Hospital physiotherapists need a wearable lower limb rehabilitation exoskeleton for adults who have lost strength in their hips and knees after a stroke or spinal injury. It helps the patient to stand up, walk, step up and sit down. The patient keeps his own balance on a walker or crutches and bears his own weight. One device serves many patients a day, so a therapist must refit it by hand between sessions. Each leg must come off without tools and must not fit the wrong side. The therapist walks behind, steadies the wearer, and must be able to cut motor power at once, even with one fault in the stop circuit. Use is indoors, with surfaces wiped with disinfectant. IEC 80601-2-78 applies. Fifty are needed a year.

| Need | Target or limit |
|---|---|
| Wearer | up to 80 kg |
| Hip to knee; knee to ankle | 370 to 430 mm; 350 to 430 mm |
| Width at the hips | 350 to 420 mm |
| Hip movement | 15° back to 100° forward |
| Knee movement | 0 to 100° |
| Ankle movement | 15° each way |
| Help at each hip and knee | 50 N m peak, 20 N m lasting |
| Joint speed | 250°/s |
| Help measured to within | 5 N m |
| Mass with energy store | 19.5 kg |
| Overall width, at the widest setting | 650 mm, between parallel bars |
| Running time | 2 h at 100 W average |
| Voltage | 60 V d.c. at most |
| Therapist's lift on one side | 250 N |
| Wearer's own shoe | up to 85 mm wide at the heel |
| Closing gaps within reach | none that traps a finger |

The designer's answer:

**What the leg has to carry**

The wearer bears his own weight, but on his toes he also loads the robot, so four loads size the structure.
- Each drive gives 50 N m. Both hips together push 100 N m back into the trunk on rising from a chair.
- The robot's own weight may rest on one foot. With about 22.8 kg, and the shoe's middle 98 mm inside the link's middle, that is 224 N × 0.098 m = 22 N m sideways all the way up the leg.
- The therapist lifts with 250 N.
- A wearer who leans onto his toes turns the stopped ankle with up to 151 N m (see the check).

**1. One leg outside each limb, driven at hip and knee only**

A driven ankle would put a motor at the fastest-moving end of the leg, and mass is the tightest limit. The ankle therefore swings freely, 20° each way, on a 16 mm shoulder screw in two plastic bushes. A 10 mm pin in an arc slot stops it.

**2. Motor beside the joint, not on it**

At the joint axis, lever, bearing and lid already reach 48 mm out. The motor's cup and cap are 32 mm deep. Stacked they would make 80 mm; side by side they make 60. Stacking would add 20 mm a side and take the widest setting from 578 to 618 mm, which leaves 16 mm to each parallel bar. A motor lying along the link with a worm is slimmer, but a high-ratio worm does not let the patient move the joint himself. The motor sits 72.5 mm above the joint, parallel to it.

**3. 85 to 1 in three stages**

- A planetary gearbox of 6, then spur pairs of 16:59 and 14:54 teeth, give 6 × 3.69 × 3.86 = 85.
- Speed: 4,000 rpm / 85.3 = 47 rpm, or 281°/s.
- Torque: 50 N m needs 50 / (85.3 × 0.85) = 0.69 N m from the motor for seconds, and 25 N m needs 0.34 N m. The motor is rated at 0.5 N m.
- The gearbox carries 50 / (3.86 × 3.69) = 3.5 N m before losses, against its 4.5 N m peak.
- The last mesh carries 50 / 0.03375 = 1,480 N on teeth 12 mm wide, so the gears are 16MnCr5, hobbed and case hardened.
- The output bearings' middles stand 36 mm apart. The sideways 22 N m loads each with about 610 N, and the teeth add about 680 N to the thin main bearing, which is rated at 3.4 kN.

**4. A spring that measures the help**

Motor current would include the friction of three gear stages. A spiral spring of 42CrMo4 lies inside the output gear instead, between gear and lever. At 675 N m/rad it winds up 50 / 675 = 0.074 rad, or 4.2°. A spring of 200 N m/rad would feel softer but wind up 14°, and the gear has slots for 5.3°. Two encoders read the twist. A 14-bit step is worth 0.26 N m. Play in the spur teeth is worth up to about 2.7 N m when the torque reverses.

Pressed 5 mm dowels carry the torque from gear to spring to lever, so no screw works loose under reversal. The lever's lugs meet faces on the lid 1° past the range. Hips and knees, right and left, therefore each have their own lever, and everything else in the drive is common.

**5. Sliding links instead of a cupboard of sizes**

In 10 mm steps the brief needs seven thigh and nine shank lengths. One sliding bar per link covers them all. It is 35 × 15 mm of 6061, runs in acetal liners and locks with a sprung pin. At the longest setting 43 mm of bar is still held, 38 of them with a full edge below the rounded corners. There 50 N m presses the liner with 6 × 50,000 / (15 × 38²) = 14 MPa.

Each link plugs onto its lever with a rectangular knuckle and is drawn tight by a wing knob. An off-centre key pin keeps it off the other leg. The cable parts there at an M12 plug.

**6. The trunk takes the hips' push over its whole height**

A waist belt 84 mm high would need 100 / 0.084 = 1,190 N at its edges. A back plate between waist and shoulders, 408 mm apart, needs 245 N. It is 5 mm of 7075. At the beam's upper bolts it is 192 mm wide, about 170 between countersinks, so 100,000 / (170 × 25 / 6) = 141 MPa. I estimate about 310 MPa locally round the holes, still to be tested.

Two 46 × 20 mm bars slide in a beam on this plate and set the hip width. One star knob clamps both. At the widest setting 74 mm of each bar remains in the beam.

**7. Foot under the wearer's shoe**

An 8 mm plate of 7075 reaches out to the ankle. The robot's weight bends it with 224 N × 56 mm over 68 mm of width: only 17 MPa. A wearer who leans onto his toes sets its thickness (see the check). The heel cup is 104 mm wide inside, 94 between the instep pads. The sole's cells take 1,000 N; an 80 kg wearer gives 785 N. A second row of holes raises the ankle 15 mm for thick soles.

**8. Power that can be cut twice**

The battery is 48 V and 220 Wh, 54.6 V when full. Four drives at 7.7 A draw 31 A at peak, within its 35 A. A relay and a transistor switch stand in series in the motor rail, each opened by its own contact of the stop button on top of the backpack. The controller stays alive and checks both at each start.

**Making 50 a year**

- Housings, lids, levers, link plates and bars: milled aluminium. Four drives a robot make 200 identical housings a year, too few for a casting tool. Pockets need corner radii, and bearing seats are masked from anodising.
- Back plate, foot plates, link caps and cuff shells: laser cut; the cuff shells are then bent soft and hardened afterwards, as 3 mm of 7075-T6 is likely to crack at the shank's 15 mm inside radius.
- Covers, handles and backpack: PA12 printed from powder. This allows undercuts and right and left hands without tools.
- Pads and straps: cut flat and sewn. The pads' mesh lies in covers of polyurethane-coated fabric, taped along every seam, also where a strap is sewn on.
- Bought: motors, gearboxes, bearings, buckles, plugs, battery, stop button.

**Cables**

One loom a leg leaves the backpack, forks at the hip driver and loops behind the hip. A thinner lead loops behind the knee to the sole. The loops take up the swing and bows inside the links take up their length. The hip covers' slots are open at one end, so these covers lift off with the cables in place.

**Assembly and service**

1. Build the pinion set and output set, lower them into the housing, then close it with lid, rotor and cap.
2. Add encoder and driver board.
3. Screw the sliding bars to knee drives and ankle blocks; add liners, link plates and caps.
4. Screw arms and slide bars to the hip drives; fit sleeves, shells, cuffs and feet; couple thigh to hip and shank to thigh.
5. Fit beam, boards and backpack to the back plate, lay in both slide bars, and close the clamp.
6. Add handles, battery and harness.

The battery comes out behind two thumb screws.

**Check against the brief**

- Wearer 80 kg: met at the sole cells when standing, 785 of 1,000 N; a hard step is to be tested. Met by estimate at the foot plate: leaning onto his toes, a wearer stands on a stopped ankle, with up to (785 + 224) N × 0.15 m = 151 N m from his own and the robot's weight. A 4 mm plate would stay elastic only to about 50 N m (estimate); 8 mm hold 50 × (8 / 4)² = 200 N m. The plate is to be tested, and so are the shank's liners, which then take up to 14 × 151 / 50 = 42 MPa.
- Lengths: met, 360 to 440 and 340 to 440 mm.
- Hip width: met, 335 to 435 mm between the inner screw heads. There is no setting for pelvic depth or leg spread.
- Hip movement: met, 20° back to 110° forward. Past about 90° the soft thigh cuff touches the waist strap; if a trial at 100° shows that it presses the wearer, the pad's front end must be cut back.
- Knee movement: missed for now. The joint turns from 0 to 100°, but past 95° only when the therapist frees it, until the trap behind it is cured (see finger traps). This limit at 95° isn't in the model yet: its stop and its release must be designed.
- Ankle: met, 20° each way.
- Torque: met by calculation, 50 N m peak and, by the motor's rating, 25 lasting. The spring's fatigue margin is thin and depends on shot peening; to be tested. How hot the motors run under their closed covers at 20 N m is still to be calculated.
- Speed: met without load, 281°/s at 48 V. A nearly empty battery would give only 281 × 39 / 48 = 228°/s, so at 48 × 250 / 281 = 42.7 V the controller calls for a fresh one, lets the wearer sit down and starts no further exercise; to be tested under load, where the windings take part of the voltage.
- Measured help: to be tested; gearbox play adds to the 2.7 N m. As 5 N m is only 0.42° of twist, each drive's two encoders must be calibrated against each other.
- Mass: missed, about 22.8 kg against 19.5, before gaiters, knee brakes and a larger battery are added. The milled parts must be pocketed further than the model shows, once it is worked out which of them can spare the metal; does the buyer accept what then remains over?
- Width: met, 578 mm; the knee brakes (see below) must keep it under 578 + 2 × 20 = 618 mm.
- Running time: 220 / 100 = 2.2 h with a new battery, less what it still holds at 42.7 V; to be tested, also with an aged one. Aged to 80%, it would miss with 220 × 0.8 / 100 = 1.8 h, so the robot needs a larger battery.
- Voltage: met at 54.6 V with a full battery; the rise while a drive brakes is to be tested.
- Handle: the lift, about 150 mm behind the plate, pulls the lower insert with 250 × 150 / 118 = 320 N; to be tested.
- Shoe: met, 94 mm.
- Finger traps: missed. Behind the knee the shells close to about 11 mm at 90° and would close to 2 at 110°, so the knee levers stop at 101°, where about 6 mm are left. A soft gaiter must still keep fingers out. The model doesn't have it: its cut and its fastening have to be worked out, with folds that fit into the 6 mm; that they stay clear of the cable loop is to be tested.
- Legs off by hand, right side only: met, with one wing knob and one plug a leg, and a key pin 8 mm off the middle.
- Refitting by hand: met for lengths, hip width and straps, by sprung pins, star knob and buckles. Missed for thick soles: the ankle's second row of holes takes two screws a side and a key, so it needs a fastener that is worked by hand.
- Stop with one fault: met in the circuit; to be tested.
- Disinfectant and IEC 80601-2-78: missed for now at the straps and status windows, the rest to be tested. No wipe cleans the pads' open mesh, and some pads are sewn on and cannot be taken off for washing, so all have a coated cover that can be wiped. The straps are still bare webbing and must be coated too; the status windows are acrylic, which alcohol can craze, and need another plastic.

Two more weak spots remain. The bare back plate's top gives about 33 mm under 100 N m. How far the backpack stiffens it must be calculated; if too little, the plate needs ribs. With no brakes, a drive without power does not hold its joint, so after a stop the wearer must carry himself. Weak knees would let him fall, so each knee motor needs a spring-applied brake of 50 / 85.3 = 0.59 N m with a hand release, at a cost in mass and width. It must add less than the 20 mm a side that ruled out stacking, and a knee that locks in mid-step is to be tested. The model doesn't have this brake: its place on the rotor shaft and the way to its hand release have to be worked out, and also whether weak hips need one.

design.py (build123d, millimetres) builds the pieces and their assembly, and ends with product, the parts list, where each made piece names the folder of its shop programs. Its other words: bodies: what moves as one, the first standing still; joins: how the copies of a body hold; joints: a tree, each at 0 in the pose drawn; stops: copies that meet at the end of a range; couples: gears, screws, belts and cables; cables: drawn only; order: each copy with the way it comes from, and how far; show: about six seconds of the product at work; stands: false if it is held, hung or bolted down; yearly: how many are made in a year; spec: the ratings, loads, sizes and flows of such a product; drives: what moves each axis; balances: it walks, flies, swims or balances. Part 1 of 4:

FILE: design.py
"""Wearable lower limb rehabilitation exoskeleton: driven hips and knees, free ankles, telescopic links, pelvic frame, backpack and harness."""
import math
from functools import cache

from build123d import *


# Leg pieces are drawn for the right leg about their joint: x forward, y up the link, z outward from the drive's inner face.
# Trunk pieces are drawn about the hip axis on the back plate's front: x to the right, y up, z rearward.

# ---- skeleton and pose
THIGH, SHANK, ANKLE_H = 410, 410, 84
HALF_WIDTH = 178  # middle to the drives' inner faces
BACK = 150  # hip axis to the back plate
HIP_SLOPE = 33
POSE = {"right": (3, 8, 5), "left": (-2, 31, 8)}  # hip flexion, knee flexion, toes up
HIP_RANGE, KNEE_RANGE, ANKLE_RANGE = (-20, 110), (0, 100), 20
LENGTH_RANGES, WIDTH_RANGE = {"Thigh": (-50, 30), "Shank": (-70, 30)}, (-8, 42)
HIP_Z = ANKLE_H + THIGH * math.cos(math.radians(POSE["right"][0])) + SHANK * math.cos(math.radians(POSE["right"][2]))

# ---- drive, the same at hips and knees
OUT_MODULE, OUT_TEETH, PINION_TEETH, OUT_SHIFT = 1.25, 54, 14, 0.3
IN_MODULE, WHEEL_TEETH, DRIVE_TEETH, IN_SHIFT = 0.8, 59, 16, 0.2
PLANET_RATIO, BACKLASH = 6, 0.05
MID_Y = OUT_MODULE * (OUT_TEETH + PINION_TEETH) / 2
MOTOR_Y = MID_Y + IN_MODULE * (WHEEL_TEETH + DRIVE_TEETH) / 2
BASE_Z, FLANGE_Z, TAIL_Z, FLOOR_Z, SPLIT_Z = 1.5, 5, 0.5, 8.5, 28
TAIL_CAP_D, TAIL_CAP_Z = 43, -1  # the round cap that shows on the inner side
WHEEL_Z, WHEEL_W, DRIVE_W, GEARBOX_Z = 9, 6, 7, 16.5
GEAR_Z, GEAR_W, SPRING_W = 15.5, 12, 9  # the web under the spring keeps the rim square to the pinion
GEAR_BUSH, GEAR_HUB_D, GEAR_NECK_D, SHIM = (16, 18, 15), 24, 21, (15, 21, 0.5)  # bore, outside, length
RIM_BORE, RIM_SPAN = 57, 160  # the gear's teeth have their full width only where they come into mesh
SPRING_ANGLES = [182, *range(210, 691, 30), 706]  # the corners of the spring's two edges: their angles, and their radii
SPRING_OUTER = [19.9, 21, 22.3, 22.8, 20.7, 20.8, 25, 28.5, 28.8, 28.2, 26.8, 26.5, 29.2, 35.4, 35.6, 35, 34.8, 33.6, 31.7]
SPRING_INNER = [11.6, 11.6, 12.7, 11.3, 11.5, 11.8, 14.4, 18.6, 20.1, 20.3, 19, 17.1, 22, 23.8, 24.6, 25.1, 23.1, 23.1, 24.3]
INNER_FOOT, OUTER_FOOT = ((15.6, 200), (16.2, 274)), ((27.8, 293), (27.8, 336))  # radius and angle of the two dowels that pin each of its ends
SPRING_PIN, PIN_HOLE, INNER_PIN_L, OUTER_PIN_L = 5, 4.99, 22, 14  # the holes in spring and gear are ground
LAND_W, RELIEF, WIND_UP, WIND_UP_SLOT = 7.9, 0.3, 5.3, 5.4  # the feet stand on lands, so the spring moves clear of gear and lever
SHAFT_PILOT, WHEEL_HEX, HEX_PLAY, HEX_R = 18, 12, 0.12, 1
COVER_T, COVER_BORE, COVER_END, SEAL = 1.5, 43, 44, (42.6, 49, 1.5)
LEVER_Z, LEVER_T, LEVER_W, HUB_R, LEVER_PLAY = 30.8, 7, 41, 24.5, 0.4  # the shell's slot is 7.8 high: no finger enters it
LEVER_SCREW_R, LEVER_SCREW_ANGLES = 14.5, (57, 147, 237, 327)
HEAD_Y, COUPLING_Y, KNUCKLE_LEAD = (-57, -92), -76, 2
KEY_PIN = (8, -86)  # in the link, on its front side: the knuckle stops on it, and a link of the other leg stands off
BRIDGE_Z, LID_Z, LID_R, HOUSING_R = 38.5, 48, 37, 37.5
CUP_FLOOR, STATOR_Z, CUP_Z, CAP_T, CUP_R, LEAD_WAY = 36, 41.5, 57, 3, 33, 12
STATOR_D, STATOR_BORE, STACK, END_TURN, ROTOR_BORE, AIR_GAP = 60, 43, 10, 4.5, 33, 0.6
GEARBOX_D, GEARBOX_CIRCLE = 34, 13
MAIN_BEARING, TAIL_BEARING, PINION_BEARING, MOTOR_BEARING = (40, 52, 7), (15, 35, 11), (10, 22, 6), (5, 13, 4)
CARRIER_BORE = MOTOR_BEARING[1] - 0.01  # M7
MAIN_SEAT, TAIL_SEAT, PINION_SEAT, MOTOR_SEAT = (size[1] + 0.01 for size in (MAIN_BEARING, TAIL_BEARING, PINION_BEARING, MOTOR_BEARING))  # H7
END_PLAY = 0.2  # each shaft carries two pressed bearings, whose outer rings slide into their seats with this much room
ROTOR_SEATS = (31.5, 54.5)
LUG_R, STOP_R, STOP_ANGLE, OVERRUN = 36.5, (28, 37.3), 145, 1  # the lever's lugs meet the lid's radial faces, 1 degree past the range
DRIVER_Z, DRIVER_R, DRIVER_TOP, BOARD_T = 49, 34, 37, 1.6
TIE_SCREWS = [(28, 51), (-28, 51), (24, 98.5), (-24, 98.5)]
LID_DOWELS = [(29, 38.5), (-29, 38.5)]
LOOM_SOCKET, MOTOR_SOCKET, ENCODER_SOCKET, SOLE_SOCKET = (24.5, 2), (0, 32), (18, -18), (10, -26)  # on the driver board
DRIVER_SCREWS, CLIP_REACH, CLIP_T = [(0, -30), (24, 18.5), (-24, 18.5)], 7.3, 1.5
ENCODER_SCREWS = [(12, MOTOR_Y), (-12, MOTOR_Y)]
SHELL_SCREWS = [(37, 62), (-37, 62), (35, 102), (-35, 102)]

# ---- telescopic links
PLATE_Z, RIM_Z, CHANNEL_Z, RAIL_Z, LINK_CAP_T = 18, 22, 23.4, 42.6, 3
SLIDER_W, SLIDER_T, SLIDER_Z, SLIDER_IN = 35, 15, 25.5, 73  # SLIDER_IN: how far it stands in the channel as set
CHANNEL_W, RAIL_W, LINER_L, LINER_T, LINER_EAR = 39.2, 9, 120, 4.5, 14
RAIL_X = (CHANNEL_W + RAIL_W) / 2
TONGUE_L, TONGUE_W, KNEE_TONGUE, ANKLE_TONGUE = 32, 69, 140, 98  # the last two: its end, above the joint
LINK_GAPS = {kind: 3 - shortest for kind, (shortest, longest) in LENGTH_RANGES.items()}  # tongue to link plate, as set
THIGH_PLATE, SHANK_PLATE = THIGH - KNEE_TONGUE - LINK_GAPS["Thigh"], SHANK - ANKLE_TONGUE - LINK_GAPS["Shank"]
INDEX_PITCH, INDEX_X, INDEX_UP, POST_UP, POST_D = 10, 10.5, 33, 16, 7  # pin and post, above the plate's end
THIGH_CUFF_Y, SHANK_CUFF_Y, LOWER_CUFF_Y = -138, -135, KNEE_TONGUE - 13
CUFF_UP = {"upper": 0, "lower": 0, "shank": 13}  # a cuff's middle above its bracket
LINK_SCREWS = [(x, y) for y in (-102, -122) for x in (33.5, -33.5)]
LINK_PORT, PORT_TILT, PORT_SCREWS = (33, -84), {"Thigh": 30, "Shank": 0}, [(10, 0), (18, 0)]  # the socket on a link's inner face
PORT_MOUTH, PORT_Z, PORT_FOOT, PLUG_L = -7, 7.5, 3, 26

# ---- skin
WALL, CROWN_Z, SEAM_Z = 2.2, 68, 8
DRIVE_SHOULDER, LINK_SHOULDER = (21, 28), (19, 24)  # across, high
KNEE_TOP, ANKLE_TOP = 112, 45
LINK_TOP, LINK_TOP_R, LINK_HALF, LINK_Z, THIGH_SHELL, SHANK_SHELL = -52, 36, 40.5, 66, 227, 275
SLEEVE_IN, SLEEVE_WALL, SLEEVE_LAP, SLEEVE_SLOT = 3, 2, 12, 8
INSET_W, INSET_SPAN, INSET_T, INSET_SUNK, RING_D, RING_W = 40, 66, 1.6, 1, 35, 2.5
LIGHT, LIGHT_Y, LIGHT_Z, SEAM = (24, 3.4, 1.5), 30, 24, (0.8, 0.6)  # the status light's window; a seam's width and depth
PILOT, BOSS_D = 2.4, 7  # for the covers' screws

# ---- ankle and foot
ANKLE_PIN, ANKLE_SHOULDER, ANKLE_THREAD, ANKLE_BUSH_L = 16, 25, 12, 12
STOP_PIN, ANKLE_STOP_R, LEAD_Y = 10, 36, 54
BRACKET_Z, BRACKET_T, BRACKET_SCREWS = 9, 8, [(20, -59), (-20, -59)]
ANKLE_BOSS_Z, ANKLE_RISE = BRACKET_Z + BRACKET_T + ANKLE_SHOULDER - 1.2, 15  # a second row of holes raises the ankle for thick soles
ANKLE_SCREWS = [(28, 32), (-28, 32), (27, -10), (-27, -10)]
FOOT_IN, HEEL, TOE, FOOT_HALF = 65, 72, 150, 55  # FOOT_IN: the shoe's middle, inside the drives' inner faces
TREAD_T, SOLE_T, CUP_WALL, OUTRIGGER, SENSOR_T = 4, 8, 3, 36, 4.5
SOLE_Z = TREAD_T + SOLE_T
SOLE_SCREWS = [(10, -FOOT_IN), (-10, -FOOT_IN)]
HEEL_SCREWS = [(x, y) for x in (-22, 20, 62) for y in (44, -44)]
SOLE_PORT, SOLE_PORT_D, SOLE_PORT_Z, SOLE_SOCKET_L, SOLE_PLUG, SOLE_WAY = (-42, -FOOT_IN), 17, 29, 12, (10, 24), (6, 1.8)  # the sensor's socket beside the heel, its plug, and its flat lead's way
INSTEP_LEAN, INSTEP_X, INSTEP_RISE, INSTEP_R = 32, 6, 128, 44
FOOT_BUCKLE_Y, CUP_RIM = 68, 106  # up the strap: its buckle, and where it bends in over the cup

# ---- pelvis
BAR_Y, BAR_H, BAR_T, BAR_Z, BAR_IN = 140, 46, 20, 35, 12
BAR_SUNK, TAPE_T, BAR_PLAY = 4, 0.5, 0.12  # the bar's end in the arm's groove, the tape that it slides on, and its room in both
BAR_OUT, BAR_WAY, ARM_BOLT_Z = HALF_WIDTH + SLIDER_Z + BAR_SUNK, BAR_H + 2 * TAPE_T + BAR_PLAY, SLIDER_Z + 10
BAR_X = -BACK - BAR_Z - BAR_T / 2
BEAM_HALF, BEAM_H, BEAM_Z, BEAM_CAP_T, PRESSURE_T, WIDTH_STOP, KNOB_THREAD = 128, 66, 63.4, 12, 8, 104, 12
CAP_RIB = 6
BEAM_BOLTS = [(x, BAR_Y + y) for x in (36, -36) for y in (16, -16)]
BEAM_SCREWS = [(x, BAR_Y + y) for x in (-112, -25, 25, 112) for y in (28, -28)]
ARM_BOLTS = [(BAR_X, BAR_Y + 12), (BAR_X, BAR_Y - 12)]
ARM_SCREWS = [(-136, BAR_Y), (-156, BAR_Y)]
HIP_REAR, END_FRONT, END_REAR, END_Z, END_KNOB_Z = -121, -168, -226, (-38, 56), -8

# ---- backpack
BACK_T, FRAME_Z, PACK_Z, PACK_WALL = 5, 45, 88, 2.5
PACK = [(128, 205, 45), (128, 470, 260), (108, 562, 58)]
BACK_FLARE = (60, 100, 40)  # where the back plate starts to widen, below the beam, and the radius there
PACK_SCREWS = [(s * x, y) for x, y in ((119, 252), (119, 390), (110, 512)) for s in (1, -1)]
HANDLE_X, HANDLE_YS, HANDLE_SPLAY, HANDLE_T, HANDLE_W = 143, (418, 300), 20, 24, 24
BATTERY, BATTERY_Y, BATTERY_LUG, TRAY_L = (160, 56, 74), 452, (20, 3), 73.5
TRAY_SCREWS = [(x, BATTERY_Y + y) for x in (60, -60) for y in (37, -37)]
DOOR, DOOR_SCREWS = (192, 78), [(89, BATTERY_Y), (-89, BATTERY_Y)]
BOARD, POWER_Y, MAIN_Y, STANDOFF = (130, 76), 362, 268, 8
BATTERY_SOCKET, SWITCH_SOCKET, CHARGE_SOCKET, LEG_SOCKET, LINK_SOCKET_Y = (0, 30), (44, 30), (59, 20), (47, -25), 32  # on the power and main boards
BOARD_HOLES = [(x, y) for x in (60, -60) for y in (33, -33)]
STANDOFFS = [(x, y + level) for level in (POWER_Y, MAIN_Y) for x, y in BOARD_HOLES]
DOCK_SCREWS, FOAM_X, FOAM = [(16, 410), (-16, 410)], 55, (30, 44, 5)
BUTTON_Z, BUTTON_SUNK, SWITCH_X = 25, 10, 45
LOOM_X, LOOM_Z, LOOM_THREAD, LOOM_PLUG_L = 70, 16.5, 16, 38  # the legs' sockets
CHARGE_Y, CHARGE_Z, CHARGE_THREAD = 368, 25, 12
WINDOW, BARRIER_T = (46, 34), 1.5  # half a window of the back plate, and the sheet that shuts it
INSERT_HOLES = {4: 5.6, 6: 8}  # for melt-in inserts

# ---- cuffs and harness; a path is corners with their radii
CUFF_T, PAD_T, CUFF_H, WEB_T, CUFF_BRACKET_T = 3, 5, 86, 1.5, 22
BAR_AT, LOOP_H, LAID = 23, 4 * WEB_T + 0.1, 2 * WEB_T + 0.2  # where webbing turns round a buckle's bar, how high it stands there, and with its tail laid on it
LOCK_X, LOCK_Z, LOCK_D, LOCK_SLIDE = 22, 5, 4, 2.5  # the bar round which a strap turns in a locking buckle, and how far it slides back to let go
LOCK_WRAP = LOCK_D / 2 + WEB_T
TAIL_TURN, TAIL_END = 30, 24  # how far a strap's tail follows it round the limb, and its free end
BOLSTER_T, HEAD_ROOM = 10, 14  # pads over the harness's screws, and their holes for the heads
CUFFS = {"upper": (94, 90, 158, 30, 40), "lower": (86, 68, 138, 27, 27), "shank": (78, 58, 120, 18, 18)}  # front, rear, width, first and second radius
SHOULDER_X, SHOULDER_W, CHEST_X = 84, 56, 98
CHEST_Y, WAIST_Y, SIDE_Y, STERNUM_Y, BELT_FRONT, WAIST_FRONT = 236, 88, 305, 436, 126, 112
WAIST_SIDE, WAIST_FLAT, WAIST_SLANT = 166, 40, 30  # half the waist belt's width and half its flat front, from which it slants back to the hips
WAIST_STRAP_Y, RATCHET_X, LADDER, LADDER_PITCH, LADDER_LIFT = WAIST_Y - 6, 88, (250, 22, 3), 4, 2
SIDE_W, ADJUSTER, ADJUSTER_ANCHOR, SIDE_TAIL_Y = 25, (128, 342), 12, 180  # the side straps; the middle bar of their ladder locks, the anchor bar above it, and their tails' ends
STERNUM_X, BUCKLE_HALF, PATCH = -22, 18, (96, 388, 35)  # the sternum buckle's place; half a belt buckle; the place and lean of the shoulder straps' patches
HARNESS_SCREWS = [(s * x, y) for x, y in ((SHOULDER_X, 486), (SHOULDER_X, 506), (92, CHEST_Y + 12), (92, CHEST_Y - 12), (100, SIDE_Y), (32, WAIST_Y + 15), (32, WAIST_Y - 15)) for s in (1, -1)]

CLEAR = {2: 2.4, 3: 3.4, 4: 4.5, 5: 5.5, 6: 6.6, 8: 9}
PITCH = {2: 0.4, 3: 0.5, 4: 0.7, 5: 0.8, 6: 1, 8: 1.25, 12: 1.75}
TIGHT = {4: 3.97, 5: 4.97, 8: 7.97, 10: 9.97}  # reamed for a pressed m6 dowel
SUB = Mode.SUBTRACT


# ======================================================================== sketches and features
def turned(x, y, angle):
    c, s = math.cos(math.radians(angle)), math.sin(math.radians(angle))
    return x * c - y * s, x * s + y * c


def along(a, b, part):
    return a[0] + (b[0] - a[0]) * part, a[1] + (b[1] - a[1]) * part


def both(half):
    """A right half, from the bottom up, and its mirror image."""
    return half + [(-p[0], *p[1:]) for p in reversed(half)]


def outline(corners):
    """A face through corners (x, y) or (x, y, radius)."""
    arcs = []
    for before, here, after in zip(corners[-1:] + corners[:-1], corners, corners[1:] + corners[:1]):
        at, r = Vector(*here[:2]), here[2] if len(here) > 2 else 0
        back, on = (Vector(*before[:2]) - at).normalized(), (Vector(*after[:2]) - at).normalized()
        half = math.acos(max(-1, back.dot(on))) / 2
        arcs.append((at + back * (r / math.tan(half)), at + (back + on).normalized() * (r / math.sin(half) - r), at + on * (r / math.tan(half))) if r else (at, None, at))
    edges = []
    for (start, middle, end), following in zip(arcs, arcs[1:] + arcs[:1]):
        if middle is not None:
            edges.append(Edge.make_three_point_arc(start, middle, end))
        if (following[0] - end).length > 1e-6:
            edges.append(Edge.make_line(end, following[0]))
    face = Face(Wire(edges))
    return face if face.normal_at().Z > 0 else -face


def shifted(corners, by, closed=True):
    """Corners moved to the left of their way; by is one distance, or one for each side."""
    count, moved = len(corners), []
    by = by if isinstance(by, list) else [by] * count
    ways = [(Vector(*b[:2]) - Vector(*a[:2])).normalized() for a, b in zip(corners, corners[1:] + corners[:1])]
    for k, corner in enumerate(corners):
        u, v, du, dv = ways[k - 1], ways[k], by[k - 1], by[k]
        if not closed and k in (0, count - 1):
            u = v if k == 0 else u
            moved.append((corner[0] - u.Y * dv, corner[1] + u.X * dv, 0))
            continue
        turn, r = u.cross(v).Z, corner[2] if len(corner) > 2 else 0
        step = (v * du - u * dv) / turn
        moved.append((corner[0] + step.X, corner[1] + step.Y, r and max(r - math.copysign(1, turn) * min(du, dv), 1)))
    return moved


def band(path, near, far):
    """The section of a strip that lies between two distances to the left of a path."""
    return outline(shifted(path, near, False) + shifted(path, far, False)[::-1])


def oblong(x0, y0, x1, y1, r=0):
    return outline([(x0, y0, r), (x1, y0, r), (x1, y1, r), (x0, y1, r)])


def disc(d, x=0, y=0):
    return Face(Wire.make_circle(d / 2, Plane((x, y, 0))))


def slot(a, b, width):
    length, angle = math.dist(a, b), math.degrees(math.atan2(b[1] - a[1], b[0] - a[0]))
    return Pos(*a) * Rot(0, 0, angle) * oblong(-width / 2, -width / 2, length + width / 2, width / 2, width / 2)


def hexagon(flats, r=0):
    return outline([(*turned(flats / math.sqrt(3), 0, 30 + 60 * k), r) for k in range(6)])


def flowing(points):
    """A face whose corners are rounded as far as their sides allow, so that its edge has no kink."""
    corners = []
    for before, here, after in zip(points[-1:] + points[:-1], points, points[1:] + points[:1]):
        back, on = Vector(*before) - Vector(*here), Vector(*after) - Vector(*here)
        corners.append((*here, min(back.length, on.length) / 2 * math.tan(math.radians(back.get_angle(on) / 2))))
    return outline(corners)


def arc_slot(centre, r, start, span, width):
    with BuildSketch(mode=Mode.PRIVATE) as sketch:
        SlotArc(Edge.make_three_point_arc(*[Vector(*centre) + Vector(*turned(r, 0, start + span * part)) for part in (0, 0.5, 1)]), width)
    return sketch.faces()[0]


def arc_slots(arcs, width, z0, z1):
    """Cuts slots along arcs of (centre, radius, start, span), in the part that is being built."""
    pad([arc_slot(*arc, width) for arc in arcs], z0, z1, SUB)


def blended(faces, r, outer=None):
    """Faces joined into one, with their corners rounded; the outer corners may have a radius of their own."""
    with BuildSketch() as sketch:
        add(faces)
        face = sketch.faces()[0]
        wire = face.outer_wire().order_edges()
        sharp = [(b @ 0, face.is_inside(b @ 0 + (b % 0 - a % 1).normalized() * 0.05)) for a, b in zip(wire, wire[1:] + wire[:1]) if (a % 1).get_angle(b % 0) > 2]
        for radius, corners in ((r, [p for p, out in sharp if not (out and outer)]), (outer, [p for p, out in sharp if out and outer])):
            if corners:
                fillet([v for v in sketch.vertices() if any((Vector(v) - p).length < 1e-4 for p in corners)], radius)
    return sketch.faces()[0]


def pad(faces, z0, z1, mode=Mode.ADD, on=Plane.XY):
    """Extrudes faces from z0 to z1 along the plane's normal, in the part that is being built."""
    faces = faces if isinstance(faces, list) else [faces]
    extrude([on.offset(z0).location * face for face in faces], z1 - z0, dir=on.z_dir, mode=mode)


def spun(profile, points=((0, 0),), mode=Mode.ADD, on=Plane.XY):
    """Revolves a profile of (radius, z) about each of the points, in the part that is being built."""
    profile = [p for p, q in zip(profile, profile[1:] + profile[:1]) if p != q]
    solid = Solid.revolve(Plane.XZ.location * outline(profile), 360, Axis.Z)
    add([on.location * Pos(x, y) * solid for x, y in points], mode=mode)


def holes(points, d, mouth, floor, lead=0, on=Plane.XY):
    """Holes from mouth to floor, with a lead-in or countersink of that width."""
    spun([(0, mouth), (d / 2 + lead, mouth), (d / 2, mouth + math.copysign(lead, floor - mouth)), (d / 2, floor), (0, floor)], points, SUB, on)


def tapped(points, size, mouth, floor, on=Plane.XY):
    """Blind threads, drilled three pitches deeper."""
    holes(points, size, mouth, floor, on=on)
    holes(points, size - PITCH[size], floor, floor + math.copysign(3 * PITCH[size], floor - mouth), on=on)


def reamed(points, d, mouth, floor):
    """Blind dowel holes with a lead-in, drilled 1 deeper."""
    holes(points, d, mouth, floor, 0.3)
    holes(points, round(d) - 0.2, floor, floor + math.copysign(1, floor - mouth))


def countersunk(points, size, mouth, floor):
    holes(points, CLEAR[size], mouth, floor, (2.24 * size - CLEAR[size]) / 2)


def bosses(points, z0, height=13, to_x=None):
    """Bosses for the covers' screws, webbed sideways to the wall at to_x."""
    pad([disc(BOSS_D, x, y) for x, y in points], z0, z0 + height)
    if to_x:
        pad([oblong(x, y - 2.5, math.copysign(to_x, x), y + 2.5) for x, y in points if x], z0, z0 + height)
    holes(points, PILOT, z0, z0 + height - math.copysign(1.5, height))


def pillow(corners, z0, z1, shoulder, wall=0, rolls={}):
    """A cover's body: the outline rises from z0 and rolls in over an elliptic shoulder to a flat crown at z1. Sides listed in rolls roll in so many times as far; with wall, the room inside."""
    across, high = shoulder[0] - wall, shoulder[1] - wall
    foot, sections = z1 - wall - high, []
    steps = max(round(abs(foot - z0) / 7), 1)
    levels = [(0, z0 + (foot - z0) * k / steps) for k in range(steps)] + [(1 - math.cos(math.radians(a)), foot + high * math.sin(math.radians(a))) for a in range(0, 85, 14)]
    for part, z in levels[:-1] + [(levels[-1][0], z1 - wall)]:
        sections.append(Pos(0, 0, z) * outline(shifted(corners, [wall + across * part * rolls.get(k, 1) for k in range(len(corners))])))
    return Solid.make_loft([face.outer_wire() for face in sections])


def gear_face(module, teeth, shift):
    """Involute teeth of 20 degrees, the first on +x."""
    pitch, pressure = module * teeth / 2, math.radians(20)
    base, tip, root = pitch * math.cos(pressure), pitch + module * (1 + shift), pitch - module * (1.25 - shift)
    involute = lambda a: math.tan(a) - a
    half = lambda r: math.degrees((module * (math.pi / 2 + 2 * shift * math.tan(pressure)) - BACKLASH) / (2 * pitch) + involute(pressure) - involute(math.acos(min(base / r, 1))))
    low, edges = max(base, root + 0.25 * module), []
    foot = half(low) + math.degrees(0.2 * module / root)
    for k in range(teeth):
        at = lambda r, a: turned(r, 0, a + 360 * k / teeth)
        flank = lambda s: [at(r, s * half(r)) for r in (low, (low + tip) / 2, tip)]
        edges += [Edge.make_line(at(root, -foot), flank(-1)[0]), Edge.make_three_point_arc(*flank(-1)), Edge.make_three_point_arc(flank(-1)[2], at(tip, 0), flank(1)[2]),
                  Edge.make_three_point_arc(*flank(1)[::-1]), Edge.make_line(flank(1)[0], at(root, foot)), Edge.make_three_point_arc(at(root, foot), at(root, 180 / teeth), at(root, 360 / teeth - foot))]
    return Face(Wire(edges))


def left_hand(part, about=Plane.YZ):
    with BuildPart() as other:
        add(part)
        mirror(about=about, mode=Mode.REPLACE)
    return other.part


ACROSS = Plane.YZ  # sketch x, y are the piece's y, z; its normal is x
UPWARD = Plane((0, 0, 0), x_dir=(1, 0, 0), z_dir=(0, 1, 0))  # sketch x, y are the piece's x, -z; its normal is y


# ======================================================================== skin of the legs
KNEE_SKIN = both([(39.2, -41, 37.5), (44.5, 58, 400), (43, KNEE_TOP, 10)])
HIP_SKIN = [(*turned(39.2, -41, HIP_SLOPE), 37.5), (*turned(44.5, 58, HIP_SLOPE), 300), (*turned(43.5, 104, HIP_SLOPE), 40), (-33, 170, 27), (HIP_REAR, 172, 9),
            (HIP_REAR, 84, 7), (*turned(-43.5, 108, HIP_SLOPE), 12), (*turned(-44.5, 58, HIP_SLOPE), 300), (*turned(-39.2, -41, HIP_SLOPE), 37.5)]
ANKLE_SKIN = both([(39, -38, 36), (41, ANKLE_TOP + 40, 22)])
HIP_LATCH, HIP_WINDOW = (-111, 136), (-56, 127)
LOOP_OUT = (72, 47)  # where the cable loop leaves a drive (y, z)
LOOP_SLOT, LOOP_W = (LOOP_OUT[0] - 10, LOOP_OUT[0] + 7), 9
LOOM_IN = (97, 47)  # where the loom enters the hip shell (y, z)
FLANK = Vector(*KNEE_SKIN[1][:2]) - Vector(*KNEE_SKIN[0][:2])
LIGHT_PLANE = Plane((*along(*KNEE_SKIN[:2], (LIGHT_Y - KNEE_SKIN[0][1]) / FLANK.Y), LIGHT_Z), x_dir=FLANK, z_dir=(FLANK.Y, -FLANK.X, 0))  # on a drive shell's front flank


def link_skin(length):
    return both([(LINK_HALF, -length - 40, 22), (LINK_HALF, LINK_TOP, LINK_TOP_R)])


def sweep_gap(first, last, turn=0):
    """What the output lever sweeps between two angles from straight down, forward positive."""
    first, last = first - OVERRUN + turn, last + OVERRUN + turn
    side = LEVER_W / 2 + 1.5
    fan = [turned(0, -75, first + (last - first) * k / 6) for k in range(7)]
    return outline([(0, 0), turned(-side, -20, first), turned(-side, -75, first), *fan[1:-1], turned(side, -75, last), turned(side, -20, last)])


def lap_cut(y, way):
    """Seen from the front: the edge where a shell laps its sleeve, which steps back toward the inner side."""
    return outline([(y, 90), (y, 44, 12), (y + 11, 30, 6), (y + 11, 0), (y + way * 90, 0), (y + way * 90, 90)])


def loop_slot():
    return slot(*((y, LOOP_OUT[1]) for y in LOOP_SLOT), LOOP_W)


def light_seat(on):
    """Cuts the status light's window, in the part that is being built."""
    length, width, thick = LIGHT
    pad(oblong(-length / 2 - 0.2, -width / 2 - 0.2, length / 2 + 0.2, width / 2 + 0.2, 1), -thick, 1, SUB, on)
    pad(oblong(1 - length / 2, 0.8 - width / 2, length / 2 - 1, width / 2 - 0.8), -WALL - 1, 0, SUB, on)


def make_status_window():
    """The driver's status light shines through it."""
    return flat_piece(*LIGHT, 0.8)


def inset_face(grow=0):
    return slot((0, 0), (0, INSET_SPAN), INSET_W + 2 * grow)


@cache
def sleeve_body(y0, y1, wall=0, grow=0):
    with BuildPart() as body:
        add(pillow(both([(LINK_HALF - SLEEVE_IN + grow, y0 - 40, 22), (LINK_HALF - SLEEVE_IN + grow, y1 + 40, 22)]), PLATE_Z - 12, LINK_Z - SLEEVE_IN + grow, [v - SLEEVE_IN + grow for v in LINK_SHOULDER], wall))
        pad(oblong(-60, y0, 60, y1), 0, 80, Mode.INTERSECT)
    return body.part


@cache
def make_knee_shell_right():
    with BuildPart() as shell:
        add(pillow(KNEE_SKIN, SEAM_Z, CROWN_Z, DRIVE_SHOULDER, rolls={2: 0.2}))
        add(pillow(KNEE_SKIN, SEAM_Z - 1, CROWN_Z, DRIVE_SHOULDER, WALL, {2: 0.2}), mode=SUB)
        bosses(SHELL_SCREWS, SEAM_Z, 14, 42)
        pad([disc(BOSS_D, x, y) for x, y in SHELL_SCREWS], FLANGE_Z, SEAM_Z)
        holes(SHELL_SCREWS, PILOT, FLANGE_Z, SEAM_Z)
        pad(sweep_gap(-KNEE_RANGE[1], -KNEE_RANGE[0]), 0, LEVER_Z + LEVER_T + LEVER_PLAY, SUB)
        light_seat(LIGHT_PLANE)
        add(sleeve_body(KNEE_TOP - 4.5, KNEE_TOP + 5, grow=0.3), mode=SUB)
        pad(inset_face(0.2), CROWN_Z - INSET_SUNK, CROWN_Z + 2, SUB)
        pad(loop_slot(), -50, -36, SUB, ACROSS)
    return shell.part


def make_knee_shell_left():
    return left_hand(make_knee_shell_right())


@cache
def make_hip_shell_right():
    tilt = Rot(0, 0, HIP_SLOPE)
    screws = [turned(x, y, HIP_SLOPE) for x, y in SHELL_SCREWS]
    with BuildPart() as shell:
        add(pillow(HIP_SKIN, SEAM_Z, CROWN_Z, DRIVE_SHOULDER, rolls={4: 0.2}))
        add(pillow(HIP_SKIN, SEAM_Z - 1, CROWN_Z, DRIVE_SHOULDER, WALL, {4: 0.2}), mode=SUB)
        pad([tilt * oblong(x, y - 2.5, math.copysign(42.4, x), y + 2.5) for x, y in SHELL_SCREWS], SEAM_Z, SEAM_Z + 14)
        bosses(screws, FLANGE_Z, 17)
        pad(sweep_gap(*HIP_RANGE), 0, LEVER_Z + LEVER_T + LEVER_PLAY, SUB)
        light_seat(Plane(tilt * LIGHT_PLANE.location))
        pad(oblong(HIP_REAR - 5, BAR_Y - BAR_H / 2 - 0.5, HIP_REAR + 8, BAR_Y + BAR_H / 2 + 0.5), 0, SLIDER_Z + SLIDER_T + 0.5, SUB)
        pad(tilt * inset_face(0.2), CROWN_Z - INSET_SUNK, CROWN_Z + 2, SUB)
        for (x, y), (w, h) in ((HIP_LATCH, (6.2, 20.2)), (HIP_WINDOW, (6.2, 9.2))):
            pad(oblong(x - w, y - h, x + w, y + h, 3), CROWN_Z - 8, CROWN_Z + 2, SUB)
        pad([loop_slot(), slot((LOOP_SLOT[1], 0), (LOOP_SLOT[1], LOOP_OUT[1]), LOOP_W)], -50, -36, SUB, Plane(tilt * ACROSS.location))  # open to the seam, so that the shell lifts off the loop
        pad(slot(LOOM_IN, (BAR_Y - BAR_H / 2 + 4, 36), 9), HIP_REAR - 2, HIP_REAR + 7, SUB, ACROSS)  # open to the arm's way, so that the shell lifts off the loom
    return shell.part


def make_hip_shell_left():
    return left_hand(make_hip_shell_right())


def inner_tray(skin, screws):
    """The dark pan on a drive's inner side."""
    with BuildPart() as tray:
        pad(outline(skin), 0, SEAM_Z)
        fillet(tray.edges().group_by(Axis.Z)[0], 2.5)
        pad(outline(shifted(skin, WALL)), BASE_Z, SEAM_Z, SUB)
        holes(screws, CLEAR[3], 0, BASE_Z)
        holes([(0, 0)], TAIL_CAP_D + 0.6, 0, BASE_Z)
    return tray.part


def skirt(skin, first, last):
    """The wall under the lever's gap."""
    with BuildPart() as wall:
        pad(outline(skin), SEAM_Z, LEVER_Z - LEVER_PLAY)
        pad(outline(shifted(skin, WALL)), SEAM_Z, LEVER_Z, SUB)
        pad(sweep_gap(first + 0.6, last - 0.6), 0, LEVER_Z, Mode.INTERSECT)
    return wall.part


@cache
def make_knee_inner_cover_right():
    with BuildPart() as cover:
        add(inner_tray(KNEE_SKIN, SHELL_SCREWS))
        add(skirt(KNEE_SKIN, -KNEE_RANGE[1], -KNEE_RANGE[0]))
        pad(oblong(-33, KNEE_TOP - WALL, 33, KNEE_TOP), SEAM_Z, PLATE_Z - 0.4)
    return cover.part


def make_knee_inner_cover_left():
    return left_hand(make_knee_inner_cover_right())


@cache
def make_hip_inner_cover_right():
    with BuildPart() as cover:
        add(inner_tray(HIP_SKIN, [turned(x, y, HIP_SLOPE) for x, y in SHELL_SCREWS]))
        pad(oblong(HIP_REAR, BAR_Y - BAR_H / 2, HIP_REAR + WALL, BAR_Y + BAR_H / 2 - 1), SEAM_Z, SLIDER_Z - 0.4)
        way = Rot(0, 0, HIP_SLOPE) * oblong(-50, LOOP_SLOT[1] - LOOP_W / 2 + 0.3, -36, LOOP_SLOT[1] + LOOP_W / 2 - 0.3)
        pad((outline(HIP_SKIN) - outline(shifted(HIP_SKIN, WALL))) & way, SEAM_Z, LOOP_OUT[1] - LOOP_W / 2)  # it shuts the loop's way in the shell
    return cover.part


def make_hip_inner_cover_left():
    return left_hand(make_hip_inner_cover_right())


@cache
def make_hip_skirt_right():
    return skirt(HIP_SKIN, *HIP_RANGE)


def make_hip_skirt_left():
    return left_hand(make_hip_skirt_right())


def hip_plug(half_w, half_h):
    with BuildPart() as plug:
        pad(oblong(-half_w, -half_h, half_w, half_h, 2.8), -3.5, 0.6)
        chamfer(plug.edges().group_by(Axis.Z)[-1], 0.6)
        pad(oblong(2.5 - half_w, 3 - half_h, half_w - 2.5, half_h - 3, 1.5), -0.6, 0.6, SUB)
    return plug.part


def make_hip_hatch():
    return hip_plug(6.1, 20.1)


def make_hip_window():
    return hip_plug(6.1, 9.1)


def make_joint_inset():
    with BuildPart() as inset:
        pad(inset_face(), 0, INSET_T)
        chamfer(inset.edges().group_by(Axis.Z)[-1], 0.5)
        pad(disc(RING_D + 0.4) - disc(RING_D - 2 * RING_W - 0.4), INSET_T - 0.6, INSET_T, SUB)
    return inset.part


def make_joint_ring():
    with BuildPart() as ring:
        pad(disc(RING_D), 0, 1)
        holes([(0, 0)], RING_D - 2 * RING_W, 0, 1)
    return ring.part


def link_shell(length, plate):
    post = (0, POST_UP - plate)
    with BuildPart() as shell:
        add(pillow(link_skin(length), RIM_Z, LINK_Z, LINK_SHOULDER))
        add(pillow(link_skin(length), RIM_Z - 1, LINK_Z, LINK_SHOULDER, WALL), mode=SUB)
        pad(lap_cut(-length, -1), -50, 50, SUB, ACROSS)
        bosses(LINK_SCREWS, RIM_Z, 13, LINK_HALF - 1.2)
        pad(slot((0, post[1] - 5), (0, post[1] + 5), SLEEVE_SLOT - 0.8), RAIL_Z + LINK_CAP_T, LINK_Z - 1)  # runs in the sleeve's slot
        holes([post], PILOT, RAIL_Z + LINK_CAP_T, LINK_Z - 4)
        pad(oblong(-CHANNEL_W / 2 - 1, HEAD_Y[0] - 10, CHANNEL_W / 2 + 1, LINK_TOP + 1), 0, RAIL_Z + 0.6, SUB)  # the lever's way in
        pad(slot((COUPLING_Y, 10), (COUPLING_Y, SLIDER_Z + SLIDER_T / 2), 13), 25, 50, SUB, ACROSS)  # open, so that the shell lifts off its knob
        pointer = outline([(14 - length, 27), (20 - length, 27), (17 - length, 33)])
        pad([pointer, *(oblong(y - 0.6 - length, 28, y + 0.6 - length, 34) for y in (27, 37))], LINK_HALF - 0.5, LINK_HALF + 1, SUB, ACROSS)  # the scale's pointer and its ticks
    return shell.part


@cache
def make_thigh_shell_right():
    return link_shell(THIGH_SHELL, THIGH_PLATE)


def make_thigh_shell_left():
    return left_hand(make_thigh_shell_right())


@cache
def make_shank_shell_right():
    return link_shell(SHANK_SHELL, SHANK_PLATE)


def make_shank_shell_left():
    return left_hand(make_shank_shell_right())


def sleeve_screws(tongue):
    return [(30, tongue - 24), (-30, tongue - 24)]


def sleeve(start, shell_end, tongue, shortest, longest):
    """The slotted inner cover of a link, with the length scale on both flanks."""
    end, half = shell_end + longest + SLEEVE_LAP, LINK_HALF - SLEEVE_IN
    with BuildPart() as cover:
        add(sleeve_body(start - 2, end))
        add(sleeve_body(start - 3, end + 1, SLEEVE_WALL), mode=SUB)
        pad(oblong(-50, start - 5, 50, end + 5), 0, RIM_Z + 0.5, SUB)
        pad(slot((0, start + 14), (0, end + 10), SLEEVE_SLOT), 50, 80, SUB)
        bosses(sleeve_screws(tongue), SPLIT_Z, 12, half - 1)
        ticks = [oblong(y - 0.6, 28, y + 0.6, 34) for y in range(shell_end + 11 + shortest, shell_end + 12 + longest, INDEX_PITCH)]
        for s in (1, -1):
            pad(ticks, s * (half - 0.5), s * (half + 1), SUB, ACROSS)
    return cover.part


def make_thigh_sleeve():
    return sleeve(KNEE_TOP, THIGH - THIGH_SHELL, KNEE_TONGUE, *LENGTH_RANGES["Thigh"])


def make_shank_sleeve():
    return sleeve(ANKLE_TOP, SHANK - SHANK_SHELL, ANKLE_TONGUE, *LENGTH_RANGES["Shank"])


def make_ankle_cover():
    with BuildPart() as cover:
        add(pillow(ANKLE_SKIN, RIM_Z, LINK_Z, LINK_SHOULDER))
        pad(outline([(ANKLE_TOP - 8, LINK_Z + 0.4), (-50, LINK_Z - 11), (-50, 80), (ANKLE_TOP - 8, 80)]), -50, 50, SUB, ACROSS)  # the facet that leans in toward the heel
        add(pillow(ANKLE_SKIN, RIM_Z - 1, LINK_Z, LINK_SHOULDER, WALL) - ACROSS.location * Solid.extrude(Pos(0, 0, -50) * outline([(ANKLE_TOP - 5, LINK_Z - 1.6), (-50, LINK_Z - 13.4), (-50, 80), (ANKLE_TOP - 5, 80)]), (0, 0, 100)), mode=SUB)
        pad(lap_cut(ANKLE_TOP, 1), -50, 50, SUB, ACROSS)
        bosses(ANKLE_SCREWS[:2], SPLIT_Z, 11, 39)
        bosses(ANKLE_SCREWS[2:], SPLIT_Z, 11, 37)
    return cover.part


def make_arm_cover_right():
    top = SLIDER_Z + SLIDER_T
    skin = [(END_FRONT + 0.5, 100, 6), (HIP_REAR - 0.5, 111, 6), (HIP_REAR - 0.5, 168, 6), (END_FRONT + 0.5, 168, 6)]
    with BuildPart() as cover:
        pad(outline(skin), SLIDER_Z - 4, END_Z[1] - 2)
        fillet(cover.edges().group_by(Axis.Z)[-1], 5)
        pad(outline(shifted(skin, WALL)), 0, END_Z[1] - 2 - WALL - 1, SUB)
        pad(oblong(END_FRONT - 1, BAR_Y - BAR_H / 2 - 0.4, HIP_REAR + 1, BAR_Y + BAR_H / 2 + 0.4), 0, top + 0.4, SUB)
        bosses(ARM_SCREWS, top, 11.5)
    return cover.part


def make_arm_cover_left():
    return left_hand(make_arm_cover_right())


def make_end_housing_right():
    skin = [(END_REAR, BAR_Y - 46, 26), (END_FRONT, BAR_Y - 46, 14), (END_FRONT, BAR_Y + 46, 14), (END_REAR, BAR_Y + 46, 26)]
    with BuildPart() as housing:
        add(pillow(skin, *END_Z, (12, 14)))
        add(pillow(skin, END_Z[0] - 1, END_Z[1], (12, 14), WALL), mode=SUB)
        add(Pos(0, BAR_Y + 14) * Box(600, SEAM[0], 200, mode=Mode.PRIVATE) - pillow(skin, END_Z[0] - 1, END_Z[1], (12, 14), SEAM[1]), mode=SUB)  # seam
        holes([(END_FRONT - 19, BAR_Y - 8)], 9, END_Z[1] + 1, END_Z[1] - SEAM[1])
        for s in (1, -1):  # saddles on the slide bar
            pad(oblong(BAR_X - 8, BAR_Y + s * (BAR_H / 2 + (s < 0) * 0.3), BAR_X + 8, BAR_Y + s * 44.6), END_KNOB_Z - 9, END_KNOB_Z + 9)
        pad(oblong(END_FRONT - 5, BAR_Y - BAR_H / 2 - 0.4, END_FRONT + 1, BAR_Y + BAR_H / 2 + 0.4), END_Z[0], SLIDER_Z + SLIDER_T + 0.4, SUB)
        holes([(BAR_X, -END_KNOB_Z)], CLEAR[6], BAR_Y, BAR_Y + 50, on=UPWARD)
        holes([(BAR_X, -END_KNOB_Z)], 12.6, BAR_Y + 47, BAR_Y + BAR_H / 2 + 4.5, on=UPWARD)
    return housing.part


def make_end_housing_left():
    return left_hand(make_end_housing_right())


# ======================================================================== backpack
PACK_SKIN = both(PACK)
HANDLE_PATH = [(-14, HANDLE_YS[0]), (56, HANDLE_YS[0] + 2, 130), (136, HANDLE_YS[0] - 30, 34), (172, HANDLE_YS[1] - 42, 17), (64, HANDLE_YS[1] + 2, 130), (-14, HANDLE_YS[1])]
HANDLE_PLANE = Plane((HANDLE_X, 0, BACK_T), x_dir=(math.sin(math.radians(HANDLE_SPLAY)), 0, math.cos(math.radians(HANDLE_SPLAY))), z_dir=(-math.cos(math.radians(HANDLE_SPLAY)), 0, math.sin(math.radians(HANDLE_SPLAY))))
GRIP_PATH = [along(*HANDLE_PATH[:2], 0.4), *HANDLE_PATH[1:3], along(*HANDLE_PATH[2:4], 0.7)]


def make_backpack_frame():
    with BuildPart() as frame:
        pad(outline(PACK_SKIN), BACK_T, FRAME_Z)
        pad(outline(shifted(PACK_SKIN, PACK_WALL)), BACK_T, FRAME_Z, SUB)
        pad([disc(15, x, y) for x, y in PACK_SCREWS], BACK_T, FRAME_Z)
        holes(PACK_SCREWS, 6, BACK_T, FRAME_Z)
        pad(disc(38, 0, -BUTTON_Z), PACK[2][1] - BUTTON_SUNK - PACK_WALL, PACK[2][1], on=UPWARD)  # the stop button's well
        holes([(0, -BUTTON_Z)], 33, PACK[2][1], PACK[2][1] - BUTTON_SUNK, on=UPWARD)
        holes([(0, -BUTTON_Z)], 16.2, PACK[2][1] - 20, PACK[2][1], on=UPWARD)
        holes([(LOOM_X, -LOOM_Z), (-LOOM_X, -LOOM_Z)], LOOM_THREAD + 0.4, PACK[0][1] - 1, PACK[0][1] + 4, on=UPWARD)
        holes([(CHARGE_Y, CHARGE_Z)], CHARGE_THREAD + 0.4, PACK[0][0] - 4, PACK[0][0] + 1, on=ACROSS)
        holes([(SWITCH_X, -BUTTON_Z)], 12.2, PACK[2][1] - 10, PACK[2][1] + 1, on=UPWARD)
        pad([slot((x, -14), (x, -36), 3) for x in range(-40, 41, 8)], PACK[0][1] - 1, PACK[0][1] + 5, SUB, UPWARD)  # vents
    return frame.part


def battery_way(room):
    return oblong(-BATTERY[0] / 2 - room, -BATTERY[1] / 2 - room, BATTERY[0] / 2 + room, BATTERY[1] / 2 + room, 4 + room)


def lug_way():
    return oblong(-BATTERY_LUG[0] / 2 - 4, -BATTERY[1] / 2 - BATTERY_LUG[1] - 4, BATTERY_LUG[0] / 2 + 4, 1 - BATTERY[1] / 2)


def make_backpack_cover():
    with BuildPart() as cover:
        add(pillow(PACK_SKIN, FRAME_Z, PACK_Z, (30, 36), rolls={2: 1.6}))
        add(pillow(PACK_SKIN, FRAME_Z - 1, PACK_Z, (30, 36), PACK_WALL, {2: 1.6}), mode=SUB)
        add(Pos(0, PACK[2][1], FRAME_Z + 17) * Box(300, 2 * (PACK[2][1] - HANDLE_YS[0]), SEAM[0], mode=Mode.PRIVATE) - pillow(PACK_SKIN, FRAME_Z, PACK_Z, (30, 36), SEAM[1], {2: 1.6}), mode=SUB)  # seam round the top
        pad([disc(14, x, y) for x, y in PACK_SCREWS], FRAME_Z, FRAME_Z + 14)
        holes(PACK_SCREWS, INSERT_HOLES[4], FRAME_Z, FRAME_Z + 10)
        pad(Pos(0, BATTERY_Y) * oblong(-DOOR[0] / 2 - 2, -DOOR[1] / 2 - 2, DOOR[0] / 2 + 2, DOOR[1] / 2 + 2, 12), PACK_Z - 9, PACK_Z - 1.5)
        pad(Pos(0, BATTERY_Y) * oblong(-DOOR[0] / 2 - 0.6, -DOOR[1] / 2 - 0.6, DOOR[0] / 2 + 0.6, DOOR[1] / 2 + 0.6, 10.6), PACK_Z - 3, PACK_Z + 2, SUB)
        pad([Pos(0, BATTERY_Y) * face for face in (battery_way(2), lug_way())], PACK_Z - 10, PACK_Z, SUB)
        holes(DOOR_SCREWS, INSERT_HOLES[4], PACK_Z - 3, PACK_Z - 10)
    return cover.part


def make_battery_door():
    with BuildPart() as door:
        pad(oblong(-DOOR[0] / 2, -DOOR[1] / 2, DOOR[0] / 2, DOOR[1] / 2, 10), -3, 0)
        chamfer(door.edges().group_by(Axis.Z)[-1], 0.8)
        pad([Pos(x, 0) * oblong(-FOAM[0] / 2 - 1, -FOAM[1] / 2 - 1, FOAM[0] / 2 + 1, FOAM[1] / 2 + 1, 4) for x in (FOAM_X, -FOAM_X)], -3, -2.6, SUB)  # beds of the foam that holds the battery down
        holes([(x, 0) for x, y in DOOR_SCREWS], CLEAR[4], -3, 0)
    return door.part


def make_battery_tray():
    """It guides the battery from the cover's opening down to the dock."""
    with BuildPart() as tray:
        pad(battery_way(2.8), 0, TRAY_L)
        pad([slot((x, 0), (x, y - BATTERY_Y), 13) for x, y in TRAY_SCREWS], 0, 3)
        pad(battery_way(0.4), 3, TRAY_L, SUB)
        loft([Pos(0, 0, TRAY_L - 8) * battery_way(0.4), Pos(0, 0, TRAY_L) * battery_way(2)], mode=SUB)  # flared mouth
        pad(lug_way(), 0, TRAY_L, SUB)
        holes([(x, y - BATTERY_Y) for x, y in TRAY_SCREWS], CLEAR[4], 0, 3)
    return tray.part


@cache
def make_handle_right():
    with BuildPart() as loop:
        pad(band(HANDLE_PATH, -HANDLE_W / 2, HANDLE_W / 2), -HANDLE_T / 2, HANDLE_T / 2)
        fillet([e for e in loop.edges() if abs(abs(e.center().Z) - HANDLE_T / 2) < 1e-6 and e.center().X > -10], 8)
        pad(band(GRIP_PATH, -HANDLE_W / 2 - 1, -HANDLE_W / 2 + 6), -HANDLE_T / 2, HANDLE_T / 2, SUB)  # bed of the grip
        holes([along(*HANDLE_PATH[3:5], part) for part in (0.25, 0.95)], 5, -HANDLE_T / 2 - 1, 3 - HANDLE_T / 2)
    with BuildPart() as handle:
        add(HANDLE_PLANE.location * loop.part)
        split(bisect_by=Plane.XY.offset(BACK_T))
        holes([(HANDLE_X, y) for y in HANDLE_YS], INSERT_HOLES[6], BACK_T, BACK_T + 14)
    return handle.part


def make_handle_left():
    return left_hand(make_handle_right())


def make_handle_grip():
    with BuildPart() as grip:
        pad(band(GRIP_PATH, -HANDLE_W / 2 - 2, -HANDLE_W / 2 + 6), 1 - HANDLE_T / 2, HANDLE_T / 2 - 1)
    return grip.part

# ======================================================================== drive module
GEARBOX_SCREWS = [(x, MOTOR_Y + y) for x, y in (turned(0, GEARBOX_CIRCLE, 120 * k) for k in range(3))]
LEVER_SCREWS = [turned(LEVER_SCREW_R, 0, angle) for angle in LEVER_SCREW_ANGLES]
SPRING_Z, SHIM_Z = GEAR_Z + GEAR_W - SPRING_W, TAIL_Z + TAIL_BEARING[2]
HUB_Z = (SHIM_Z + SHIM[2] + 0.1, SHIM_Z + SHIM[2] + 0.1 + GEAR_BUSH[2])
PINION_BOSS_D = PINION_BEARING[1] + 6


def tongue_screws(end):
    return [(x, end - y) for x in (10, -10) for y in (8, 24)]


def cuff_screws(y):
    return [(RAIL_X, y), (-RAIL_X, y)]


def tongue_features(end):
    """The groove and screw holes by which a slider or pelvic arm is fixed, and the sleeve's holes."""
    pad(oblong(-SLIDER_W / 2 - 0.03, end - TONGUE_L - 0.5, SLIDER_W / 2 + 0.03, end + 10, 4.5), SLIDER_Z, SPLIT_Z, SUB)
    countersunk(tongue_screws(end), 5, PLATE_Z, SPLIT_Z)
    holes(sleeve_screws(end), CLEAR[3], PLATE_Z, SPLIT_Z)
    holes(sleeve_screws(end), 6.5, PLATE_Z, PLATE_Z + 5)


@cache
def tub_face():
    return blended([disc(2 * HOUSING_R), outline(both([(33, 0), (33, 84), (30, 94), (30, KNEE_TONGUE - TONGUE_L)]))], 7)


def make_drive_housing():
    """A tub that holds the gears and 15 g of lithium grease, NLGI 2. All bearings are sealed."""
    neck = KNEE_TONGUE - TONGUE_L
    ears = outline(both([(33, 30), (33, 52, 4), (40.6, 56, 4), (40.6, 68, 5), (39, neck, 4)]))  # for the shell
    tongue = outline(both([(30, 96), (30, neck - 0.5, 4.5), (TONGUE_W / 2, neck + 4, 3), (TONGUE_W / 2, KNEE_TONGUE, 4)]))
    with BuildPart() as housing:
        pad(tub_face(), BASE_Z, SPLIT_Z)
        pad(disc(TAIL_CAP_D), TAIL_CAP_Z, BASE_Z)
        pad(ears, BASE_Z, FLANGE_Z)
        pad(tongue, PLATE_Z, SPLIT_Z)
        pad(ears & tongue, FLANGE_Z, PLATE_Z)
        pad(blended([disc(71), disc(50.4, 0, MID_Y), disc(GEARBOX_D + 3, 0, MOTOR_Y)], 3), FLOOR_Z, SPLIT_Z, SUB)
        holes([(0, 0)], TAIL_SEAT, FLOOR_Z, TAIL_Z, 0.4)
        holes([(0, 0)], 26, TAIL_Z, TAIL_Z - 0.3)
        holes([(0, MID_Y)], PINION_SEAT, FLOOR_Z, FLOOR_Z - PINION_BEARING[2], 0.4)
        holes([(0, MID_Y)], 18, FLOOR_Z, BASE_Z)  # a post backs the shaft through it while its upper bearing is pressed on
        holes([(0, MOTOR_Y)], CARRIER_BORE, FLOOR_Z, FLOOR_Z - MOTOR_BEARING[2], 0.3)
        holes([(0, MOTOR_Y)], 10, FLOOR_Z, BASE_Z + 2)
        arc_slots([((0, 0), 28, start, 62) for start in (148, 239, 330)], 11, BASE_Z, FLOOR_Z - 2)
        pad([slot((s * 22, 33), (s * 22, 48), 14) for s in (1, -1)], BASE_Z, FLOOR_Z - 2, SUB)
        tapped(TIE_SCREWS, 4, SPLIT_Z, SPLIT_Z - 10)
        reamed(LID_DOWELS, TIGHT[4], SPLIT_Z, SPLIT_Z - 6)
        holes(SHELL_SCREWS, CLEAR[3], BASE_Z, FLANGE_Z)
        pad([outline([(s * x, y, 3.5) for x, y in ((21.5, 62), (30.5, 58), (30.5, 91), (19.5, 91))]) for s in (1, -1)] + [oblong(-17, 94, 17, 104, 3.5)], FLOOR_Z - 2, SPLIT_Z, SUB)
        tongue_features(KNEE_TONGUE)
        holes(cuff_screws(LOWER_CUFF_Y), 5, PLATE_Z, SPLIT_Z)
    return housing.part


def make_gear_cover():
    """It shuts the tub where the lever swings. The lid clamps it on the two dowels, and a felt ring on it wipes the lever's hub."""
    with BuildPart() as cover:
        pad(blended([(tub_face() & oblong(-40, -40, 40, COVER_END - 0.3)) - disc(PINION_BOSS_D + 0.6, 0, MID_Y)], 4), 0, COVER_T)
        holes([(0, 0)], COVER_BORE, 0, COVER_T)
        holes(LID_DOWELS, 4.2, 0, COVER_T)
    return cover.part


@cache
def cup_face():
    return blended([disc(2 * CUP_R, 0, MOTOR_Y), *[disc(11, x, y) for x, y in TIE_SCREWS]], 5.5)


def make_felt_ring():
    return rod(SEAL[1], 0, SEAL[2], bore=SEAL[0])


def make_drive_lid():
    near, far = (turned(0, -r, STOP_ANGLE) for r in STOP_R)
    foot = blended([oblong(-50, COVER_END, 50, 120), disc(PINION_BOSS_D, 0, MID_Y)], 3.5)
    with BuildPart() as lid:
        pad(outline(both([near, (*far, 3.5), (33, 35.5, 1.5), (33, MOTOR_Y)])) - disc(2 * STOP_R[0]), SPLIT_Z, BRIDGE_Z)  # its two radial faces are the joint's stops
        pad(cup_face(), SPLIT_Z, CUP_Z)
        pad(blended([disc(2 * LID_R), oblong(-21, 0, 21, 56)], 5.5), BRIDGE_Z, LID_Z)
        pad([outline([(s * 20, 38), (s * 21, 38), (s * 21, 45.5, 5.5), (s * 28, 45.5), (s * 28, 52), (s * 20, 52)]) for s in (1, -1)], BRIDGE_Z, LID_Z)
        pad([disc(7, x, y) for x, y in DRIVER_SCREWS], LID_Z, DRIVER_Z)
        pad(oblong(-40, 0, 40, COVER_END + 1) - foot, SPLIT_Z, SPLIT_Z + COVER_T, SUB)
        holes([(0, 0)], MAIN_SEAT, BRIDGE_Z, BRIDGE_Z + MAIN_BEARING[2] + END_PLAY, 0.4)
        holes([(0, 0)], 48, BRIDGE_Z, BRIDGE_Z + MAIN_BEARING[2] + 0.6)
        holes([(0, 0)], 14, BRIDGE_Z, LID_Z)
        holes([(0, MID_Y)], PINION_SEAT, SPLIT_Z, SPLIT_Z + 0.5 + PINION_BEARING[2] + END_PLAY, 0.4)
        holes([(0, MID_Y)], 18, SPLIT_Z, SPLIT_Z + 1.1 + PINION_BEARING[2])
        holes([(0, MOTOR_Y)], STATOR_D + 0.05, CUP_Z, STATOR_Z, 0.4)
        holes([(0, MOTOR_Y)], STATOR_D - 1.6, CUP_Z, CUP_FLOOR)
        holes([(0, MOTOR_Y)], MOTOR_SEAT, CUP_FLOOR, SPLIT_Z, 0.3)  # also takes the gearbox's pilot, on which the bearing stops
        pad(oblong(-LEAD_WAY / 2, LID_R, LEAD_WAY / 2, LID_R + 10), CUP_Z - LEAD_WAY / 2, CUP_Z, SUB)  # way of the motor's leads
        countersunk(GEARBOX_SCREWS, 3, CUP_FLOOR, SPLIT_Z)
        holes(TIE_SCREWS, CLEAR[4], SPLIT_Z, CUP_Z)
        holes(LID_DOWELS, 4.02, SPLIT_Z + COVER_T, BRIDGE_Z, 0.3)
        holes(DRIVER_SCREWS, 3, BRIDGE_Z, DRIVER_Z)
    return lid.part


def make_motor_cap():
    top = CUP_Z + CAP_T
    with BuildPart() as cap:
        pad(cup_face(), CUP_Z, top)
        pad(disc(STATOR_D, 0, MOTOR_Y) - disc(STATOR_D - 2.8, 0, MOTOR_Y) - oblong(-LEAD_WAY, 0, LEAD_WAY, MOTOR_Y), CUP_Z - 1.2, CUP_Z)  # spigot
        pad(disc(32, 0, MOTOR_Y), ROTOR_SEATS[1], CUP_Z)
        holes([(0, MOTOR_Y)], MOTOR_SEAT, ROTOR_SEATS[1], ROTOR_SEATS[1] + MOTOR_BEARING[2] + END_PLAY, 0.3)
        holes([(0, MOTOR_Y)], 10, ROTOR_SEATS[1], top)
        pad(slot((0, LID_R - 5), (0, LID_R + 3.5), LEAD_WAY), ROTOR_SEATS[1], top, SUB)  # way of the motor's leads
        countersunk(TIE_SCREWS, 4, top, CUP_Z)
        holes(ENCODER_SCREWS, 3, ROTOR_SEATS[1], top)
    return cap.part


ROTOR_Z = STATOR_Z - 2
ROTOR_SHAFT = [(0, 23), (2.2, 23), (2.5, 23.3), (2.5, 35.5), (3.75, 35.5), (3.75, 38), (18, 38), (18, ROTOR_Z), (ROTOR_BORE / 2 - 0.02, ROTOR_Z), (ROTOR_BORE / 2 - 0.02, 53),
               (16, 53.5), (3.75, 53.5), (3.75, ROTOR_SEATS[1]), (2.5, ROTOR_SEATS[1]), (2.5, 58), (2.2, 58.3), (0, 58.3)]
ROTOR_FLAT, CARRIER_FLAT, ROTOR_FLAT_Z = 2, 2.5, 29.5  # axis to the flats, and the rotor flat's end
ROTOR_HOLLOW = (7.5, 30)
